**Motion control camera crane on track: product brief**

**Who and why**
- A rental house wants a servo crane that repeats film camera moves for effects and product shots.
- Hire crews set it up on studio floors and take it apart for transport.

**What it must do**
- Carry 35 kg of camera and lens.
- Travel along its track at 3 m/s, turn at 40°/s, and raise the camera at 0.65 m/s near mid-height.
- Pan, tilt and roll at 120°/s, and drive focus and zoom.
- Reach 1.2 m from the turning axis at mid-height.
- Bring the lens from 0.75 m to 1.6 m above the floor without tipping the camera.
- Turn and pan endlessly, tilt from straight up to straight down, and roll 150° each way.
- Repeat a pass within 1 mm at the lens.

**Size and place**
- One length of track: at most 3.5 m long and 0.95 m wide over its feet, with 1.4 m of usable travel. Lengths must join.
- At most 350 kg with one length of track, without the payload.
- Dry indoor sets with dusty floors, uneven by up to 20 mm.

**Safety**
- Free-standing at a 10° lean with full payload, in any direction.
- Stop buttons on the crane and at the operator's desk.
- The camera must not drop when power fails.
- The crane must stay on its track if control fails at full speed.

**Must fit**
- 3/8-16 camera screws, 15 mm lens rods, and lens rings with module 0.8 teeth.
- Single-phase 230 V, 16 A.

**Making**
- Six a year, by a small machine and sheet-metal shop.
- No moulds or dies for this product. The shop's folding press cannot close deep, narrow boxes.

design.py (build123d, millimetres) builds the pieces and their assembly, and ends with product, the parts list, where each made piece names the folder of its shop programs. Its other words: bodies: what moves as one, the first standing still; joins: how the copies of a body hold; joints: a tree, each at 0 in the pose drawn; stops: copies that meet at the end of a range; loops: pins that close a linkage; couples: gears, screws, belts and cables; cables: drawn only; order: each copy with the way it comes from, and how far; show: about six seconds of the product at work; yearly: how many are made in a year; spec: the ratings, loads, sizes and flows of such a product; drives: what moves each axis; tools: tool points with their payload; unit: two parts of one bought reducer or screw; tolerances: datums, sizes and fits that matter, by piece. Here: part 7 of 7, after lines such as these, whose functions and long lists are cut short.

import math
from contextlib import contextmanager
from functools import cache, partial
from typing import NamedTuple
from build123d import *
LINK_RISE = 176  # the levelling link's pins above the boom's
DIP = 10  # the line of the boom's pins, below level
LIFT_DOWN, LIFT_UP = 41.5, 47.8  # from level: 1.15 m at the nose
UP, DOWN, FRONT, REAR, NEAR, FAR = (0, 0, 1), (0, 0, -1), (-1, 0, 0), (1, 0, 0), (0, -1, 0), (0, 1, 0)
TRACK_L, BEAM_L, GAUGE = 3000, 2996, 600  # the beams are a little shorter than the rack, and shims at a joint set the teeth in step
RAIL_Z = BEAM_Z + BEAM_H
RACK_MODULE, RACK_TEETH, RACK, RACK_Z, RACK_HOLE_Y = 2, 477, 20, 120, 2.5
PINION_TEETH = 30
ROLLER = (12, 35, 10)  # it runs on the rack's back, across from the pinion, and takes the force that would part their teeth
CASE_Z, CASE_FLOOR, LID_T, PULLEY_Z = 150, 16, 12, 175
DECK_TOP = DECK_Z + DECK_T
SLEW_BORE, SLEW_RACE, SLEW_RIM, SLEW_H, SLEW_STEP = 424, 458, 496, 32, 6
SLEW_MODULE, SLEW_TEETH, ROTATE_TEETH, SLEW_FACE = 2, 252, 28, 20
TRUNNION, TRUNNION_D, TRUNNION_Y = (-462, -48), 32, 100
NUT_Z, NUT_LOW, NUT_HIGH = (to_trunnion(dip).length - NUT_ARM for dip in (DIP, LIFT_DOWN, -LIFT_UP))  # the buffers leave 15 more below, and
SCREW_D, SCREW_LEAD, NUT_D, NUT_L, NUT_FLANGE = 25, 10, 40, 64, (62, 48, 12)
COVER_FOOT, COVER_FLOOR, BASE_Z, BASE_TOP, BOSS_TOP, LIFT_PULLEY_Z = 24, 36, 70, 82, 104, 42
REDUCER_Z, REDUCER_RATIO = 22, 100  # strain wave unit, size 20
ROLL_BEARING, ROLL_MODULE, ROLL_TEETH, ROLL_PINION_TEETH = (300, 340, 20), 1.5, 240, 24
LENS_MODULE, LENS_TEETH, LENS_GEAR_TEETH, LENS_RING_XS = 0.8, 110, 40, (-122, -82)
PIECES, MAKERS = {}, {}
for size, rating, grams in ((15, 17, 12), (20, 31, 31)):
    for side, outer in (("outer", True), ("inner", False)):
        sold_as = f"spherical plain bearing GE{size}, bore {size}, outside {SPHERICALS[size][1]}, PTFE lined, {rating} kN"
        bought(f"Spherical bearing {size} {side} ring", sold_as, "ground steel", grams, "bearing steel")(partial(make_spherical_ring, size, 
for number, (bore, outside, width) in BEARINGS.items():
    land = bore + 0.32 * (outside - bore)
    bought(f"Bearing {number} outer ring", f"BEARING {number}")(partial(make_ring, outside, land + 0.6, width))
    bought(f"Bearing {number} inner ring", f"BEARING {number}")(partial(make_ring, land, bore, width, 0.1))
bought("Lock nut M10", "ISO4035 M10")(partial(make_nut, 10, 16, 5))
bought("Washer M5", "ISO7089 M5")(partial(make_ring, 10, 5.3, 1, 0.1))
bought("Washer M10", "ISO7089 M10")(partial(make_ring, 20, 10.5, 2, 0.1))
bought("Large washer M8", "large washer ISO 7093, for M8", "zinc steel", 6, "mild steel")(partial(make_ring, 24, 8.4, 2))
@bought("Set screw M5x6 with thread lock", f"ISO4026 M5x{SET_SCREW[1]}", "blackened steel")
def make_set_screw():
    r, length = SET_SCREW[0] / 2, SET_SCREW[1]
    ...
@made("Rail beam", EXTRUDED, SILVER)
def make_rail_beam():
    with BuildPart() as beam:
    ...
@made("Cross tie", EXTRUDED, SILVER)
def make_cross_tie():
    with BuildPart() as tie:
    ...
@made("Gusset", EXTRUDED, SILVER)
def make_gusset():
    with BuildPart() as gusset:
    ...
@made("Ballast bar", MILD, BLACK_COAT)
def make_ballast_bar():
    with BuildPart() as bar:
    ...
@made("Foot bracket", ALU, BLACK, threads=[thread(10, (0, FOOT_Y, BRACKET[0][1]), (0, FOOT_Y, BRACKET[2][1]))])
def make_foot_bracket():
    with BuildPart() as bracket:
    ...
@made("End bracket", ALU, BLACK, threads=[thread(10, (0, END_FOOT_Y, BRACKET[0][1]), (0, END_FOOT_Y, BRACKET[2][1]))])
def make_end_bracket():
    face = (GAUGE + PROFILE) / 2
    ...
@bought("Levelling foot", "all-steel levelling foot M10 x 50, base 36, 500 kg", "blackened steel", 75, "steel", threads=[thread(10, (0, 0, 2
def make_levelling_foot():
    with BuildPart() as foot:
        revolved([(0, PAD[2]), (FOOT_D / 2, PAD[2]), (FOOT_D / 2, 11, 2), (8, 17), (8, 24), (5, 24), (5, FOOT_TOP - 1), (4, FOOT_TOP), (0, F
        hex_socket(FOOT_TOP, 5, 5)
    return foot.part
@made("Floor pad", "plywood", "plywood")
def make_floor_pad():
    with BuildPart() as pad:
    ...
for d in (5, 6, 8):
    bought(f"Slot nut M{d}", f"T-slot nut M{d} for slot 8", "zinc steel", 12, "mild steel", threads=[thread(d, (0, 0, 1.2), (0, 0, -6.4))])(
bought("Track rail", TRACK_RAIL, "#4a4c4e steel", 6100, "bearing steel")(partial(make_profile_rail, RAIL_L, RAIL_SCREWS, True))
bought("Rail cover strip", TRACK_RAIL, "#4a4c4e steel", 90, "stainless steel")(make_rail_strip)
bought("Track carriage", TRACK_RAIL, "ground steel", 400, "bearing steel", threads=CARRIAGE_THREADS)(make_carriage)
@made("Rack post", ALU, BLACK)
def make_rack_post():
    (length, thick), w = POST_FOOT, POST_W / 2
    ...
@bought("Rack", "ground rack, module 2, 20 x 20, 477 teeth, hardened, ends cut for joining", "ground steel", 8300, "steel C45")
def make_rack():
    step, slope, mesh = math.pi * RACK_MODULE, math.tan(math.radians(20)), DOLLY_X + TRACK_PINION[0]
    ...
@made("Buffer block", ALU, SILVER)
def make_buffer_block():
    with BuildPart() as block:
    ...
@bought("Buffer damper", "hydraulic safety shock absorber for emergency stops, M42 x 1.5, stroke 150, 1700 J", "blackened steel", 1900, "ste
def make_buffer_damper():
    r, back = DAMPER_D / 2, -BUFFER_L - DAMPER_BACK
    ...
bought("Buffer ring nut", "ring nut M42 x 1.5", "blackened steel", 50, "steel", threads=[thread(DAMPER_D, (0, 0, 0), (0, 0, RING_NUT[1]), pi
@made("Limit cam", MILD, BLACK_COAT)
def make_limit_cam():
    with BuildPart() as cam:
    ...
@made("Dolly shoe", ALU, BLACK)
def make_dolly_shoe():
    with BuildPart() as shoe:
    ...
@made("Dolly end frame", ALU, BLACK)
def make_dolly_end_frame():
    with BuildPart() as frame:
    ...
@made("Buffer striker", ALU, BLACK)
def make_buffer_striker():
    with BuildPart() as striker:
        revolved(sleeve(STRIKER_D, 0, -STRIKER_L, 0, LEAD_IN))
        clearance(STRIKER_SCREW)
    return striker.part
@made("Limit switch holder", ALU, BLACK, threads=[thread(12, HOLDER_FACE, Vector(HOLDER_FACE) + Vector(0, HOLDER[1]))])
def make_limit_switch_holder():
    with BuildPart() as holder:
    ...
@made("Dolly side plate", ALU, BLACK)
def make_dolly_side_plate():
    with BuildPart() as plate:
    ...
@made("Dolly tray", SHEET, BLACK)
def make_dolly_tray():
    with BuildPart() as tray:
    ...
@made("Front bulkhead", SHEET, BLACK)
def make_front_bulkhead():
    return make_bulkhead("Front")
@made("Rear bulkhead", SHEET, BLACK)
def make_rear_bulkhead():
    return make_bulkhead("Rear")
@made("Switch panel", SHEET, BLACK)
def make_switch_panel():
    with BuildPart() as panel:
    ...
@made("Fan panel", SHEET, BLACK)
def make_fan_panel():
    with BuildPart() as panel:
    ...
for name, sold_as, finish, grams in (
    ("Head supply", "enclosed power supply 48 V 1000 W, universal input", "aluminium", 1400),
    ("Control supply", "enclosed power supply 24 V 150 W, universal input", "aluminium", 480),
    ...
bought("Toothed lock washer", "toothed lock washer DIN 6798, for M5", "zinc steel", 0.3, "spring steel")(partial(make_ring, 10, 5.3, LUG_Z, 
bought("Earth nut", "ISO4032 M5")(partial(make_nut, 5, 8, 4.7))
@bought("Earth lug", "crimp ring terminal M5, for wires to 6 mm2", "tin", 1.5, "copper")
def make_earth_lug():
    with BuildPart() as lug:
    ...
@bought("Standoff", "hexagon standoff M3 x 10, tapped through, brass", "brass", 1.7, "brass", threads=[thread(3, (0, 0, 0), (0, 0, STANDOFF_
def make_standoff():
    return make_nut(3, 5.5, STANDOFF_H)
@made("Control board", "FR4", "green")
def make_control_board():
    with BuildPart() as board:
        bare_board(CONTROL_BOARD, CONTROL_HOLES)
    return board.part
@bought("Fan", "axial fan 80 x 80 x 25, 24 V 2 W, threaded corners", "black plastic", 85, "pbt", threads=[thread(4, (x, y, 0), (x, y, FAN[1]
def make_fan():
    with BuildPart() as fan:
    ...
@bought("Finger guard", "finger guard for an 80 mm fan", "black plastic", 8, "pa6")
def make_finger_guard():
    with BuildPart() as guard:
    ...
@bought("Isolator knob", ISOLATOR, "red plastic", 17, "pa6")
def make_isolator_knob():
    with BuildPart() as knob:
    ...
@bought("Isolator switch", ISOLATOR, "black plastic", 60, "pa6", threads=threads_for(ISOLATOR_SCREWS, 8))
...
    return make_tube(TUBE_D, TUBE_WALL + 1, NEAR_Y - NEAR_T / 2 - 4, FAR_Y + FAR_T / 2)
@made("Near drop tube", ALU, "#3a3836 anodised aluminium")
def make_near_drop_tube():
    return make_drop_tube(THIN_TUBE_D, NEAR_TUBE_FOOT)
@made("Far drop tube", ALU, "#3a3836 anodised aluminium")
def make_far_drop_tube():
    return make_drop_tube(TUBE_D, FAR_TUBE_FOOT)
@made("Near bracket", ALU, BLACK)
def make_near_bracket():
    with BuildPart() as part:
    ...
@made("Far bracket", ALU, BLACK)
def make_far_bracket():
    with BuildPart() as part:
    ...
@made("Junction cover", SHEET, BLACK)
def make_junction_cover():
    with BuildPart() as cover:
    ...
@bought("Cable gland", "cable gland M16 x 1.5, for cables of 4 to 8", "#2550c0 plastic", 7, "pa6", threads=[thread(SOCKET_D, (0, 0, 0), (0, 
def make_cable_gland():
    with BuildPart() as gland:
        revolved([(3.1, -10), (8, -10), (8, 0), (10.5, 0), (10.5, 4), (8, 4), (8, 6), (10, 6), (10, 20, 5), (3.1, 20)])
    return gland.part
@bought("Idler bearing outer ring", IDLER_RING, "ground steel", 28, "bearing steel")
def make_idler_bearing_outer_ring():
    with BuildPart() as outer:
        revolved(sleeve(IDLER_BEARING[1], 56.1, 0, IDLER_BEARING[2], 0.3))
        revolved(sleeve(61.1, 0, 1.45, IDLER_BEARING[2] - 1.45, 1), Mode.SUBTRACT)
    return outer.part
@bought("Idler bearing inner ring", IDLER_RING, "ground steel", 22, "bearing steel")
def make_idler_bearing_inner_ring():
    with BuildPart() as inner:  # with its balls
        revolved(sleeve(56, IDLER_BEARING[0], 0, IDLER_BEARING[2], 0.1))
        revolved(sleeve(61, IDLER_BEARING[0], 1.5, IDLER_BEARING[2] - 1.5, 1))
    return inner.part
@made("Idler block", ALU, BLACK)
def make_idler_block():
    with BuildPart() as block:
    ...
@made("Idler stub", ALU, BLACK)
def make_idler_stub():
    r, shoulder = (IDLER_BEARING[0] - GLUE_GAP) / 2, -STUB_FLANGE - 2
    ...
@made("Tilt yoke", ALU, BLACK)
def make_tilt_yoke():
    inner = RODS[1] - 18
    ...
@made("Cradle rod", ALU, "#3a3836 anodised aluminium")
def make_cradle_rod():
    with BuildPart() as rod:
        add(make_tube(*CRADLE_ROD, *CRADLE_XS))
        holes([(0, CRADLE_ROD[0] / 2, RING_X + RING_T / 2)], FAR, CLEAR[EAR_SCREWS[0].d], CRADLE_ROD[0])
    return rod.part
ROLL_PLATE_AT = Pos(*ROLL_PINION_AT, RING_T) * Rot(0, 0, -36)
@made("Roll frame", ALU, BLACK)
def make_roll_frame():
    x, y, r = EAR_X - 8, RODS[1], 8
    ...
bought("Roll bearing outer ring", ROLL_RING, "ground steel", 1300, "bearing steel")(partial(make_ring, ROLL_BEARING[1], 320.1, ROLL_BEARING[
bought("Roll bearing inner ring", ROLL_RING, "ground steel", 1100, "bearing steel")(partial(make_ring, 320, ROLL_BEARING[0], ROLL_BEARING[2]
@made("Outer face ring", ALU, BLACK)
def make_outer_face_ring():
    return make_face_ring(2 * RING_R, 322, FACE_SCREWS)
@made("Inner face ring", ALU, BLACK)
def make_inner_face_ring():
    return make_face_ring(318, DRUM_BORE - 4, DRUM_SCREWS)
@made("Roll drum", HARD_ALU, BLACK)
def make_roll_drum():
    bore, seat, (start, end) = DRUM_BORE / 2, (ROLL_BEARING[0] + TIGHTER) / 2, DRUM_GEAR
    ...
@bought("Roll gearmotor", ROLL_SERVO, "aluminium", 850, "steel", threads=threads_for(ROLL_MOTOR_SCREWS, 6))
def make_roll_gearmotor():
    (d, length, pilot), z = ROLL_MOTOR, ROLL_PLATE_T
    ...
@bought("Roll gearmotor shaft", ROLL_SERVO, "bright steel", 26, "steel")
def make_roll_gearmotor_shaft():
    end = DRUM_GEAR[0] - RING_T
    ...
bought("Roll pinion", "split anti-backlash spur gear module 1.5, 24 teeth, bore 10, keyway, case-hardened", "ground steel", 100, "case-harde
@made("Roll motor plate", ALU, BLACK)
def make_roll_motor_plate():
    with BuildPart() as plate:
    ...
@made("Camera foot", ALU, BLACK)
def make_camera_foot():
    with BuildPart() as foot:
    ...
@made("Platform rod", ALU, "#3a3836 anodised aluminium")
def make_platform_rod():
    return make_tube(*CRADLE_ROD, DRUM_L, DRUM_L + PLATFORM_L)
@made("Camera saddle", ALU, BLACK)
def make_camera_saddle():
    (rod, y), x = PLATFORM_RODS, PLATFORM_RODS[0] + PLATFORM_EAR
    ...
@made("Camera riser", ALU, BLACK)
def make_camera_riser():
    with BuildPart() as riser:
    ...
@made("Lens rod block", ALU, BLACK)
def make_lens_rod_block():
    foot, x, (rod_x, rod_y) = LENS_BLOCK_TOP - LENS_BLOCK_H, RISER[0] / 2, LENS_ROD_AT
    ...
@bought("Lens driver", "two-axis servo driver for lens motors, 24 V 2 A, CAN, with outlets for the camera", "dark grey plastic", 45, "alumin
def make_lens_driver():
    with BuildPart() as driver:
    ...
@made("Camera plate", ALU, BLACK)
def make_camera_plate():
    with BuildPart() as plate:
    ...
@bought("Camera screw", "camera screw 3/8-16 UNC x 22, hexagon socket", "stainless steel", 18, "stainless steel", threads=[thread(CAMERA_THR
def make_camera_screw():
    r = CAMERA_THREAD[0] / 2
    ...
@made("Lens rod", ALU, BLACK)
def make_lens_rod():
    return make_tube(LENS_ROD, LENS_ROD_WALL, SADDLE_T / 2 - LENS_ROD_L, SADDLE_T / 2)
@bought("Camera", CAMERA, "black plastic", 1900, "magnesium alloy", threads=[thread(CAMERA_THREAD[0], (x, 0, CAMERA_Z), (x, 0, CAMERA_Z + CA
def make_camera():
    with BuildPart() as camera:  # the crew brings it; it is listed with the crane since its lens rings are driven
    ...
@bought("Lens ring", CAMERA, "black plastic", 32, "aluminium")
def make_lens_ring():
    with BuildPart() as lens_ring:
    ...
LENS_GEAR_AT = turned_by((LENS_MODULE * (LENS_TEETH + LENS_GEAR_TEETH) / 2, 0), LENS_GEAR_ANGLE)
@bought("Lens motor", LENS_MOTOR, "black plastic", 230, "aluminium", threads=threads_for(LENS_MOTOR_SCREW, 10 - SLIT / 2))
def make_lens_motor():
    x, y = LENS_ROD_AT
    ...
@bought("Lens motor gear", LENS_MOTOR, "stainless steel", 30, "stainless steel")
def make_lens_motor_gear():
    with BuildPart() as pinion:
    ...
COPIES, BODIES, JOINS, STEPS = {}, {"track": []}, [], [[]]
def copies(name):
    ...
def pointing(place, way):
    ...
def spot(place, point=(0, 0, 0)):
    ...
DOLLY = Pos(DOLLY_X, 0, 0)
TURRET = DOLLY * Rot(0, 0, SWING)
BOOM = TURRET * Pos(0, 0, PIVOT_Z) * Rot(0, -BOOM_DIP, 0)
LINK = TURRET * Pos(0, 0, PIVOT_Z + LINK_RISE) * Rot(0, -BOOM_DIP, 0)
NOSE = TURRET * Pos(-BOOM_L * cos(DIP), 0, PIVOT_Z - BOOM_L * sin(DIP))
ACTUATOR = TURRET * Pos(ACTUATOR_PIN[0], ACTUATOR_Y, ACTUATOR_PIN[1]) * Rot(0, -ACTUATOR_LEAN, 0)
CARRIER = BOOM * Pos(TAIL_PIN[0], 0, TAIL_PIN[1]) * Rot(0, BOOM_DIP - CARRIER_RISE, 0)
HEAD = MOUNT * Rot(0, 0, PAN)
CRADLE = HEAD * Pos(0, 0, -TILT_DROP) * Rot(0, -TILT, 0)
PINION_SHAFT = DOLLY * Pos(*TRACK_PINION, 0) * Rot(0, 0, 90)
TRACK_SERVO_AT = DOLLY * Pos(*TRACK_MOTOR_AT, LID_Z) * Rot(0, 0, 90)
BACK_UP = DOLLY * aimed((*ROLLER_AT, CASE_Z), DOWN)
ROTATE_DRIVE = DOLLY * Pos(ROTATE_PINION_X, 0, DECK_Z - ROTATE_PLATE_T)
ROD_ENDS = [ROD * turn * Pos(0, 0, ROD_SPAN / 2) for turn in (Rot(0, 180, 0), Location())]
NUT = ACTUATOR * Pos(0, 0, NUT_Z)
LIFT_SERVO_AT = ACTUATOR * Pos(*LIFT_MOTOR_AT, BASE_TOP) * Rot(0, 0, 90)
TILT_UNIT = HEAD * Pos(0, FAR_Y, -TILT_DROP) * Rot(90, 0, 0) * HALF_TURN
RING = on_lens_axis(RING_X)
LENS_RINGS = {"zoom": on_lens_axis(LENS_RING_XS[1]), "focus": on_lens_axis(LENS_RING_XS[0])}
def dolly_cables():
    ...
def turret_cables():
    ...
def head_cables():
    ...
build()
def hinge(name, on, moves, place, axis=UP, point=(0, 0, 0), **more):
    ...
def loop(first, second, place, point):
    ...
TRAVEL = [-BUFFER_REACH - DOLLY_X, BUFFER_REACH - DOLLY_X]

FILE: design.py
LIFT = [DIP - LIFT_DOWN, DIP + LIFT_UP]

if __name__ == "__main__":
    assembly = Compound(children=[
        *copies("Floor pad"),  # Floor pad
        *copies("Rail beam"),  # Rail beam
        *copies("Slot nut M8"),  # Slot nut M8
        *copies("Cross tie"),  # Cross tie
        *copies("Slot nut M6"),  # Slot nut M6
        *copies("Cap screw M8x50"),  # Cap screw M8x50
        *copies("Gusset"),  # Gusset
        *copies("Ballast bar"),  # Ballast bar
        *copies("Foot bracket"),  # Foot bracket
        *copies("Cap screw M8x25"),  # Cap screw M8x25
        *copies("End bracket"),  # End bracket
        *copies("Levelling foot"),  # Levelling foot
        *copies("Lock nut M10"),  # Lock nut M10
        *copies("Limit cam"),  # Limit cam
        *copies("Countersunk screw M6x16"),  # Countersunk screw M6x16
        *copies("Slot nut M5"),  # Slot nut M5
        *copies("Track rail"),  # Track rail
        *copies("Cap screw M5x20"),  # Cap screw M5x20
        *copies("Rail cover strip"),  # Rail cover strip
        *copies("Rack post"),  # Rack post
        *copies("Cap screw M6x16"),  # Cap screw M6x16
        *copies("Rack"),  # Rack
        *copies("Cap screw M6x25"),  # Cap screw M6x25
        *copies("Track carriage"),  # Track carriage
        *copies("Buffer block"),  # Buffer block
        *copies("Cap screw M6x22"),  # Cap screw M6x22
        *copies("Large washer M8"),  # Large washer M8
        *copies("Cap screw M8x100"),  # Cap screw M8x100
        *copies("Buffer damper"),  # Buffer damper
        *copies("Buffer ring nut"),  # Buffer ring nut
        *copies("Dolly side plate"),  # Dolly side plate
        *copies("Dolly end frame"),  # Dolly end frame
        *copies("Cap screw M6x30"),  # Cap screw M6x30
        *copies("Dolly shoe"),  # Dolly shoe
        *copies("Belt case"),  # Belt case
        *copies("Proximity switch"),  # Proximity switch
        *copies("Sensor nut"),  # Sensor nut
        *copies("Dowel pin"),  # Dowel pin
        *copies("Bearing 6004 outer ring"),  # Bearing 6004 outer ring
        *copies("Bearing 6004 inner ring"),  # Bearing 6004 inner ring
        *copies("Pinion shaft"),  # Pinion shaft
        *copies("Parallel key"),  # Parallel key
        *copies("Pinion pulley"),  # Pinion pulley
        *copies("Set screw M5x6 with thread lock"),  # Set screw M5x6 with thread lock
        *copies("Pinion spacer"),  # Pinion spacer
        *copies("Track pinion"),  # Track pinion
        *copies("Button screw M8x16 with thread lock"),  # Button screw M8x16 with thread lock
        *copies("Pivot sleeve"),  # Pivot sleeve
        *copies("Back-up roller tyre"),  # Back-up roller tyre
        *copies("Back-up roller hub"),  # Back-up roller hub
        *copies("Shoulder screw 12x20 with thread lock"),  # Shoulder screw 12x20 with thread lock
        *copies("Track belt"),  # Track belt
        *copies("Belt case lid"),  # Belt case lid
        *copies("Bearing 6002 outer ring"),  # Bearing 6002 outer ring
        *copies("Bearing 6002 inner ring"),  # Bearing 6002 inner ring
        *copies("Earth stud M5x20"),  # Earth stud M5x20
        *copies("Toothed lock washer"),  # Toothed lock washer
        *copies("Earth lug"),  # Earth lug
        *copies("Earth nut"),  # Earth nut
        *copies("Braking resistor"),  # Braking resistor
        *copies("Cap screw M5x16"),  # Cap screw M5x16
        *copies("Track motor stator"),  # Track motor stator
        *copies("Track motor rotor"),  # Track motor rotor
        *copies("Track motor pulley"),  # Track motor pulley
        *copies("Washer M5"),  # Washer M5
        *copies("Dolly tray"),  # Dolly tray
        *copies("Button screw M4x10 with thread lock"),  # Button screw M4x10 with thread lock
        *copies("Cap screw M8x35"),  # Cap screw M8x35
        *copies("Cable gland"),  # Cable gland
        *copies("Socket nut"),  # Socket nut
        *copies("Front bulkhead"),  # Front bulkhead
        *copies("Grommet"),  # Grommet
        *copies("Rear bulkhead"),  # Rear bulkhead
        *copies("Earth stud M5x12"),  # Earth stud M5x12
        *copies("Head supply"),  # Head supply
        *copies("Button screw M4x8 with thread lock"),  # Button screw M4x8 with thread lock
        *copies("Control supply"),  # Control supply
        *copies("Track servo drive"),  # Track servo drive
        *copies("Servo drive"),  # Servo drive
        *copies("Mains filter"),  # Mains filter
        *copies("Contactor"),  # Contactor
        *copies("Safety relay"),  # Safety relay
        *copies("Shunt regulator"),  # Shunt regulator
        *copies("Standoff"),  # Standoff
        *copies("Button screw M3x6"),  # Button screw M3x6
        *copies("Control board"),  # Control board
        *copies("Button screw M3x6 with thread lock"),  # Button screw M3x6 with thread lock
        *copies("Cap screw M6x20"),  # Cap screw M6x20
        *copies("Buffer striker"),  # Buffer striker
        *copies("Limit switch holder"),  # Limit switch holder
        *copies("Cap screw M5x35"),  # Cap screw M5x35
        *copies("Switch panel"),  # Switch panel
        *copies("Isolator switch"),  # Isolator switch
        *copies("Isolator knob"),  # Isolator knob
        *copies("Button screw M4x12"),  # Button screw M4x12
        *copies("Emergency stop button"),  # Emergency stop button
        *copies("Stop button nut"),  # Stop button nut
        *copies("Fan panel"),  # Fan panel
        *copies("Fan"),  # Fan
        *copies("Finger guard"),  # Finger guard
        *copies("Mains inlet"),  # Mains inlet
        *copies("Mains connector"),  # Mains connector
        *copies("Socket"),  # Socket
        *copies("Plug"),  # Plug
        *copies("End box tray"),  # End box tray
        *copies("Clinch nut M4"),  # Clinch nut M4
        *copies("Cap screw M5x14 with thread lock"),  # Cap screw M5x14 with thread lock
        *copies("End box hood"),  # End box hood
        *copies("End box wall"),  # End box wall
        *copies("End box front"),  # End box front
        *copies("Deck"),  # Deck
        *copies("Rotate motor plate"),  # Rotate motor plate
        *copies("Rotate gearmotor"),  # Rotate gearmotor
        *copies("Rotate gearmotor shaft"),  # Rotate gearmotor shaft
        *copies("Countersunk screw M5x14 with thread lock"),  # Countersunk screw M5x14 with thread lock
        *copies("Rotate pinion"),  # Rotate pinion
        *copies("Shaft end washer"),  # Shaft end washer
        *copies("Button screw M5x12 with thread lock"),  # Button screw M5x12 with thread lock
        *copies("Cap screw M6x16 with thread lock"),  # Cap screw M6x16 with thread lock
        *copies("Rotate drive cover"),  # Rotate drive cover
        *copies("Rotate drive cover lid"),  # Rotate drive cover lid
        *copies("Slewing bearing inner ring"),  # Slewing bearing inner ring
        *copies("Slewing bearing gear ring"),  # Slewing bearing gear ring
        *copies("Cap screw M6x35"),  # Cap screw M6x35
        *copies("Base slip ring stator"),  # Base slip ring stator
        *copies("Base slip ring rotor"),  # Base slip ring rotor
        *copies("Cap screw M4x14"),  # Cap screw M4x14
        *copies("Turntable"),  # Turntable
        *copies("Turntable skirt"),  # Turntable skirt
        *copies("Turret flange"),  # Turret flange
        *copies("Turret back"),  # Turret back
        *copies("Recess wall"),  # Recess wall
        *copies("Near turret shell"),  # Near turret shell
        *copies("Far turret shell"),  # Far turret shell
        *copies("Turret front"),  # Turret front
        *copies("Turret cap"),  # Turret cap
        *copies("Near strut"),  # Near strut
        *copies("Far strut"),  # Far strut
        *copies("Frame cross beam"),  # Frame cross beam
        *copies("Frame truss"),  # Frame truss
        *copies("Frame sole"),  # Frame sole
        *copies("Button screw M10x30"),  # Button screw M10x30
        *copies("Button screw M10x20"),  # Button screw M10x20
        *copies("Turret hatch"),  # Turret hatch
        *copies("Lift braking resistor"),  # Lift braking resistor
        *copies("Cheek block"),  # Cheek block
        *copies("Cap screw M10x30"),  # Cap screw M10x30
        *copies("Cheek"),  # Cheek
        *copies("Cap screw M10x25 with thread lock"),  # Cap screw M10x25 with thread lock
        *copies("Near boom shell"),  # Near boom shell
        *copies("Trunnion boss"),  # Trunnion boss
        *copies("Boom rib"),  # Boom rib
        *copies("Boom hub"),  # Boom hub
        *copies("Far boom shell"),  # Far boom shell
        *copies("Boom floor"),  # Boom floor
        *copies("Near tail shell"),  # Near tail shell
        *copies("Far tail shell"),  # Far tail shell
        *copies("Tail floor"),  # Tail floor
        *copies("Tail end plate"),  # Tail end plate
        *copies("Trunnion pin"),  # Trunnion pin
        *copies("Tail eye"),  # Tail eye
        *copies("Taper roller bearing outer ring"),  # Taper roller bearing outer ring
        *copies("Taper roller bearing inner ring"),  # Taper roller bearing inner ring
        *copies("Pivot shield"),  # Pivot shield
        *copies("Pivot axle"),  # Pivot axle
        *copies("Nose axle"),  # Nose axle
        *copies("Nose lock nut"),  # Nose lock nut
        *copies("Axle cap"),  # Axle cap
        *copies("Countersunk screw M8x20 with thread lock"),  # Countersunk screw M8x20 with thread lock
        *copies("Cheek rim"),  # Cheek rim
        *copies("Nut arm"),  # Nut arm
        *copies("Spherical bearing 15 outer ring"),  # Spherical bearing 15 outer ring
        *copies("Spherical bearing 15 inner ring"),  # Spherical bearing 15 inner ring
        *copies("Trunnion keeper"),  # Trunnion keeper
        *copies("Countersunk screw M6x16 with thread lock"),  # Countersunk screw M6x16 with thread lock
        *copies("Actuator base"),  # Actuator base
        *copies("Thrust bearing outer ring"),  # Thrust bearing outer ring
        *copies("Thrust bearing inner ring"),  # Thrust bearing inner ring
        *copies("Thrust retainer"),  # Thrust retainer
        *copies("Lift motor stator"),  # Lift motor stator
        *copies("Lift motor rotor"),  # Lift motor rotor
        *copies("Lift motor pulley"),  # Lift motor pulley
        *copies("Lower end buffer"),  # Lower end buffer
        *copies("Actuator channel"),  # Actuator channel
        *copies("Earth stud M5x16"),  # Earth stud M5x16
        *copies("Lift rail"),  # Lift rail
        *copies("Cap screw M5x14"),  # Cap screw M5x14
        *copies("Lift carriage"),  # Lift carriage
        *copies("Button screw M6x16"),  # Button screw M6x16
        *copies("Ball screw"),  # Ball screw
        *copies("Ball nut"),  # Ball nut
        *copies("Nut block"),  # Nut block
        *copies("Button screw M5x20"),  # Button screw M5x20
        *copies("Screw lock nut"),  # Screw lock nut
        *copies("Screw pulley"),  # Screw pulley
        *copies("Actuator top block"),  # Actuator top block
        *copies("Upper end buffer"),  # Upper end buffer
        *copies("Lift belt"),  # Lift belt
        *copies("Actuator foot"),  # Actuator foot
        *copies("Belt cover"),  # Belt cover
        *copies("Cap screw M5x50"),  # Cap screw M5x50
        *copies("Foot axle"),  # Foot axle
        *copies("Cap screw M6x65"),  # Cap screw M6x65
        *copies("Near post plate"),  # Near post plate
        *copies("Far post plate"),  # Far post plate
        *copies("Button screw M8x20 with thread lock"),  # Button screw M8x20 with thread lock
        *copies("Washer M10"),  # Washer M10
        *copies("Button screw M10x16 with thread lock"),  # Button screw M10x16 with thread lock
        *copies("Post foot plate"),  # Post foot plate
        *copies("Button screw M8x30"),  # Button screw M8x30
        *copies("Post brace"),  # Post brace
        *copies("Button screw M4x12 with thread lock"),  # Button screw M4x12 with thread lock
        *copies("Steady rod"),  # Steady rod
        *copies("Rod lock nut"),  # Rod lock nut
        *copies("Rod end body"),  # Rod end body
        *copies("Rod end ball"),  # Rod end ball
        *copies("Rod pin"),  # Rod pin
        *copies("Rod pin sleeve"),  # Rod pin sleeve
        *copies("Link bar"),  # Link bar
        *copies("Link cross bar"),  # Link cross bar
        *copies("Button screw M6x25"),  # Button screw M6x25
        *copies("Link brace"),  # Link brace
        *copies("Bearing 6201 outer ring"),  # Bearing 6201 outer ring
        *copies("Bearing 6201 inner ring"),  # Bearing 6201 inner ring
        *copies("Link axle sleeve"),  # Link axle sleeve
        *copies("Spherical bearing 20 outer ring"),  # Spherical bearing 20 outer ring
        *copies("Spherical bearing 20 inner ring"),  # Spherical bearing 20 inner ring
        *copies("Link axle"),  # Link axle
        *copies("Near carrier lug"),  # Near carrier lug
        *copies("Far carrier lug"),  # Far carrier lug
        *copies("Carrier tray"),  # Carrier tray
        *copies("Carrier mast"),  # Carrier mast
        *copies("Countersunk screw M6x20"),  # Countersunk screw M6x20
        *copies("Cap screw M8x12 with thread lock"),  # Cap screw M8x12 with thread lock
        *copies("Weight stud"),  # Weight stud
        *copies("Rod end spacer"),  # Rod end spacer
        *copies("Bearing keeper"),  # Bearing keeper
        *copies("Button screw M3x8 with thread lock"),  # Button screw M3x8 with thread lock
        *copies("Arm tube"),  # Arm tube
        *copies("Arm foot plate"),  # Arm foot plate
        *copies("Arm end cap"),  # Arm end cap
        *copies("Arm nose"),  # Arm nose
        *copies("Unit housing"),  # Unit housing
        *copies("Torque motor stator"),  # Torque motor stator
        *copies("Reducer housing"),  # Reducer housing
        *copies("Reducer input shaft"),  # Reducer input shaft
        *copies("Reducer output"),  # Reducer output
        *copies("Cap screw M3x16"),  # Cap screw M3x16
        *copies("Pan rotor hub"),  # Pan rotor hub
        *copies("Torque motor rotor"),  # Torque motor rotor
        *copies("Cap screw M3x8"),  # Cap screw M3x8
        *copies("Encoder ring"),  # Encoder ring
        *copies("Motor cap"),  # Motor cap
        *copies("Pan cable tube"),  # Pan cable tube
        *copies("Encoder reader"),  # Encoder reader
        *copies("Button screw M3x8"),  # Button screw M3x8
        *copies("Axis board"),  # Axis board
        *copies("Pan unit cover"),  # Pan unit cover
        *copies("Button screw M4x25"),  # Button screw M4x25
        *copies("Pan flange"),  # Pan flange
        *copies("Capsule slip ring stator"),  # Capsule slip ring stator
        *copies("Capsule slip ring rotor"),  # Capsule slip ring rotor
        *copies("Mount box"),  # Mount box
        *copies("Cross tube"),  # Cross tube
        *copies("Near bracket"),  # Near bracket
        *copies("Cap screw M4x20"),  # Cap screw M4x20
        *copies("Near drop tube"),  # Near drop tube
        *copies("Cap screw M6x40"),  # Cap screw M6x40
        *copies("Far bracket"),  # Far bracket
        *copies("Far drop tube"),  # Far drop tube
        *copies("Cap screw M6x55"),  # Cap screw M6x55
        *copies("Junction cover"),  # Junction cover
        *copies("Tilt rotor hub"),  # Tilt rotor hub
        *copies("Tilt brake"),  # Tilt brake
        *copies("Tilt brake disc"),  # Tilt brake disc
        *copies("Tilt cable tube"),  # Tilt cable tube
        *copies("Cap screw M3x30"),  # Cap screw M3x30
        *copies("Tilt unit cover"),  # Tilt unit cover
        *copies("Button screw M4x40"),  # Button screw M4x40
        *copies("Tilt yoke"),  # Tilt yoke
        *copies("Idler block"),  # Idler block
        *copies("Idler bearing outer ring"),  # Idler bearing outer ring
        *copies("Idler bearing inner ring"),  # Idler bearing inner ring
        *copies("Idler stub"),  # Idler stub
        *copies("Roll frame"),  # Roll frame
        *copies("Roll bearing outer ring"),  # Roll bearing outer ring
        *copies("Roll bearing inner ring"),  # Roll bearing inner ring
        *copies("Roll drum"),  # Roll drum
        *copies("Outer face ring"),  # Outer face ring
        *copies("Inner face ring"),  # Inner face ring
        *copies("Countersunk screw M4x14"),  # Countersunk screw M4x14
        *copies("Roll motor plate"),  # Roll motor plate
        *copies("Roll gearmotor"),  # Roll gearmotor
        *copies("Roll gearmotor shaft"),  # Roll gearmotor shaft
        *copies("Countersunk screw M3x10"),  # Countersunk screw M3x10
        *copies("Roll pinion"),  # Roll pinion
        *copies("Button screw M5x16"),  # Button screw M5x16
        *copies("Camera foot"),  # Camera foot
        *copies("Platform rod"),  # Platform rod
        *copies("Camera saddle"),  # Camera saddle
        *copies("Camera riser"),  # Camera riser
        *copies("Lens rod block"),  # Lens rod block
        *copies("Lens driver"),  # Lens driver
        *copies("Cap screw M4x30"),  # Cap screw M4x30
        *copies("Camera plate"),  # Camera plate
        *copies("Cap screw M6x90"),  # Cap screw M6x90
        *copies("Cradle rod"),  # Cradle rod
        *copies("Cap screw M5x40"),  # Cap screw M5x40
        *copies("Cap screw M8x110"),  # Cap screw M8x110
        *copies("Counterweight"),  # Counterweight
        *copies("Weight handle"),  # Weight handle
        *copies("Dome nut"),  # Dome nut
        *copies("Camera"),  # Camera
        *copies("Lens ring"),  # Lens ring
        *copies("Camera screw"),  # Camera screw
        *copies("Lens rod"),  # Lens rod
        *copies("Lens motor"),  # Lens motor
        *copies("Lens motor gear"),  # Lens motor gear
    ])

product = {
    "name": "Motion control camera crane on track",
    "yearly": 6,

    "pieces": PIECES,
    "bodies": BODIES,
    "joins": JOINS,
    "joints": [
        {"name": "track", "type": "slide", "on": "track", "moves": "dolly", "at": spot(DOLLY, (0, GAUGE / 2, RAIL_Z)), "axis": list(REAR), "range": TRAVEL},
        hinge("track pinion", "dolly", "track pinion", PINION_SHAFT, point=(0, 0, PULLEY_Z)),
        hinge("track motor", "dolly", "track motor", TRACK_SERVO_AT),
        hinge("back-up roller", "dolly", "back-up roller", BACK_UP, point=(0, 0, SLEEVE_L + ROLLER[2] / 2)),
        hinge("rotate", "dolly", "turret", TURRET, point=(0, 0, DECK_TOP + SLEW_H / 2)),
        hinge("rotate pinion", "dolly", "rotate pinion", ROTATE_DRIVE),
        hinge("lift", "turret", "boom", BOOM, FAR, range=LIFT),
        hinge("nose", "boom", "nose", NOSE, FAR),
        hinge("link", "turret", "link", LINK, FAR),
        hinge("carrier", "boom", "carrier", CARRIER, FAR),
        hinge("rod", "link", "rod", ROD_ENDS[0], FAR),
        hinge("actuator", "turret", "actuator", ACTUATOR, FAR),
        {"name": "lift nut", "type": "slide", "on": "actuator", "moves": "lift nut", "at": spot(NUT), "axis": pointing(NUT, UP), "range": [round(z - NUT_Z, 1) for z in (NUT_LOW, NUT_HIGH)]},
        hinge("lift screw", "actuator", "lift screw", ACTUATOR, point=(0, 0, BASE_TOP)),
        hinge("lift motor", "actuator", "lift motor", LIFT_SERVO_AT),
        hinge("pan", "nose", "head", HEAD, point=(0, 0, REDUCER_Z + 10)),
        hinge("pan rotor", "head", "pan rotor", HEAD),
        hinge("tilt", "head", "cradle", TILT_UNIT, point=(0, 0, REDUCER_Z + 10)),
        hinge("tilt rotor", "head", "tilt rotor", TILT_UNIT),
        hinge("roll", "cradle", "drum", RING, point=(0, 0, 10), range=[-180, 180]),  # as far as the coiled lead stretches
        hinge("roll pinion", "cradle", "roll pinion", RING * ROLL_PLATE_AT),
        *[hinge(name, "drum", name, place, point=(0, 0, 4), range=[-150, 150]) for name, place in LENS_RINGS.items()],
        *[hinge(f"{name} gear", "drum", f"{name} gear", place, point=(*LENS_GEAR_AT, 12)) for name, place in LENS_RINGS.items()],
    ],
    "stops": [{"joint": "track", "at": at, "between": [f"Buffer striker-{k}", f"Buffer damper-{k}"]} for k, at in enumerate(TRAVEL, 1)],
    "loops": [loop("link", "nose", NOSE, (0, 0, LINK_RISE)), loop("rod", "carrier", ROD_ENDS[1], (0, 0, 0)), loop("lift nut", "boom", BOOM, (TRUNNION[0], TRUNNION_BEARING_Y, TRUNNION[1]))],
    "couples": [
        {"follows": "track pinion", "drive": "track", "ratio": 360 / (math.pi * RACK_MODULE * PINION_TEETH), "between": ["Track pinion-1", "Rack-1"]},
        {"follows": "track motor", "drive": "track pinion", "between": ["Track motor pulley-1", "Pinion pulley-1"], "belt": "Track belt-1"},
        {"follows": "rotate pinion", "drive": "rotate", "ratio": -SLEW_TEETH / ROTATE_TEETH, "between": ["Rotate pinion-1", "Slewing bearing gear ring-1"]},
        {"follows": "lift screw", "drive": "lift nut", "ratio": -360 / SCREW_LEAD, "between": ["Ball screw-1", "Ball nut-1"], "unit": True},
        *[{"follows": "lift motor", "drive": "lift screw", "between": ["Lift motor pulley-1", "Screw pulley-1"], "belt": f"Lift belt-{k}"} for k in (1, 2)],
        {"follows": "pan rotor", "drive": "pan", "ratio": REDUCER_RATIO, "between": ["Reducer input shaft-1", "Reducer output-1"], "unit": True},
        {"follows": "tilt rotor", "drive": "tilt", "ratio": -REDUCER_RATIO, "between": ["Reducer input shaft-2", "Reducer output-2"], "unit": True},
        {"follows": "roll pinion", "drive": "roll", "ratio": -ROLL_TEETH / ROLL_PINION_TEETH, "between": ["Roll pinion-1", "Roll drum-1"]},
        *[{"follows": f"{name} gear", "drive": name, "ratio": -LENS_TEETH / LENS_GEAR_TEETH, "between": [f"Lens motor gear-{k}", f"Lens ring-{k}"]} for k, name in enumerate(LENS_RINGS, 1)],
    ],
    "drives": [
        {"joint": "track", "by": ["Track motor stator-1", "Track motor rotor-1"], "rated": 450, "peak": 1300, "speed": 3000, "brake": True},  # the brake gives 800 N; released, the dolly can be pushed by hand
        {"joint": "rotate", "by": ["Rotate gearmotor-1", "Rotate gearmotor shaft-1"], "rated": 340, "peak": 680, "speed": 40},
        {"joint": "lift", "by": ["Lift motor stator-1", "Lift motor rotor-1"], "rated": 600, "peak": 1270, "speed": 52, "brake": True},  # with the boom level; the lever shortens toward the top, to 440 N m against a load of 370
        *[{"joint": name, "by": [f"Torque motor stator-{k}", f"Torque motor rotor-{k}"], "rated": 40, "peak": 82, "speed": 120, "brake": name == "tilt"} for k, name in ((1, "pan"), (2, "tilt"))],
        {"joint": "roll", "by": ["Roll gearmotor-1", "Roll gearmotor shaft-1"], "rated": 20, "peak": 40, "speed": 120, "brake": True},
        *[{"joint": name, "by": [f"Lens motor-{k}", f"Lens motor gear-{k}"], "rated": 2.5, "peak": 3.7, "speed": 180} for k, name in enumerate(LENS_RINGS, 1)],
    ],
    "tools": [{"on": "Camera plate-1", "at": spot(CRADLE), "payload_kg": 35}],  # with it, by estimate, the crane stands a lean of 10 degrees with the boom across the track
    # Supply: 230 V 16 A from the inlet in the fan panel, through the isolator and the fused filter. Its earth goes to the studs in the tray, from there to the filter, both panels, the belt case and the end box, and through the base slip ring to the turntable, the turret, its hatch and the lift actuator.
    # 230 V after the contactor: track drive (25 A peak) and its braking resistor, rotate drive (12 A peak), lift drive (12 A peak, through the base slip ring) and its braking resistor, 48 V supply.
    # 48 V 21 A, on doubled rings and pins through the base slip ring, the loom in the boom and the pan slip ring: in and out of the two axis boards (pan and tilt motors, 8 A peak each, and the tilt brake), then through the tilt slip ring the roll gearmotor with its brake (3 A). The shunt regulator takes what they feed back.
    # 24 V 6.5 A, ahead of the contactor: control board, safety relay, fan, contactor coil, seven proximity switches, track and lift brakes (switched by their drives), and through all slip rings the lens driver, which feeds the camera and drives the two lens motors.
    # The stop buttons on the dolly and on the desk (third socket in the fan panel) lie in series in both channels of the safety relay. Its instant contact makes the drives and the control board brake every axis by its motor; 1 s later its delayed contacts drop the contactor and safe torque off, and the spring brakes close.
    # If the mains fails, the spring brakes close at once and the drives short their motors.
    # The two track and the two lift limit switches go straight to their drives; the home switches of track, rotate and lift to the control board.
    # By its motor's safety encoder the track drive keeps the dolly under a speed that falls steadily to nought over the last metre before each limit cam. Above that speed, or on a cam, it brakes at peak torque, then takes the torque off and closes the spring brake.
    # Track, rotate and lift encoders go to their drives, the pan and tilt encoders and Hall sensors to their axis boards, the lens motors' encoders to the lens driver; all drives hang on the control board's CAN bus.
    # 24 V, video, camera control and sync pass all slip rings, go by the axis boards on in-line plugs, and the signals leave by the end box.
    "cables": dolly_cables() + turret_cables() + head_cables(),
    "tolerances": {"together": [["Belt case", "Belt case lid"]]},  # their dowel holes are reamed with the lid screwed on
    "order": STEPS[0],
    "show": [
        {"move": {"track": -500, "lift": -18, "pan": -30, "tilt": 15, "rotate": 15}, "seconds": 1.5},
        {"move": {"track": 600, "lift": 45, "pan": 40, "tilt": -25, "rotate": -35, "roll": 90, "focus": 90, "zoom": -60}, "seconds": 3},
        {"move": {"track": 0, "lift": 0, "pan": 0, "tilt": 0, "rotate": 0, "roll": 0, "focus": 0, "zoom": 0}, "seconds": 2},
    ],
    "spec": {"grams": 341000, "volts": 230},
}
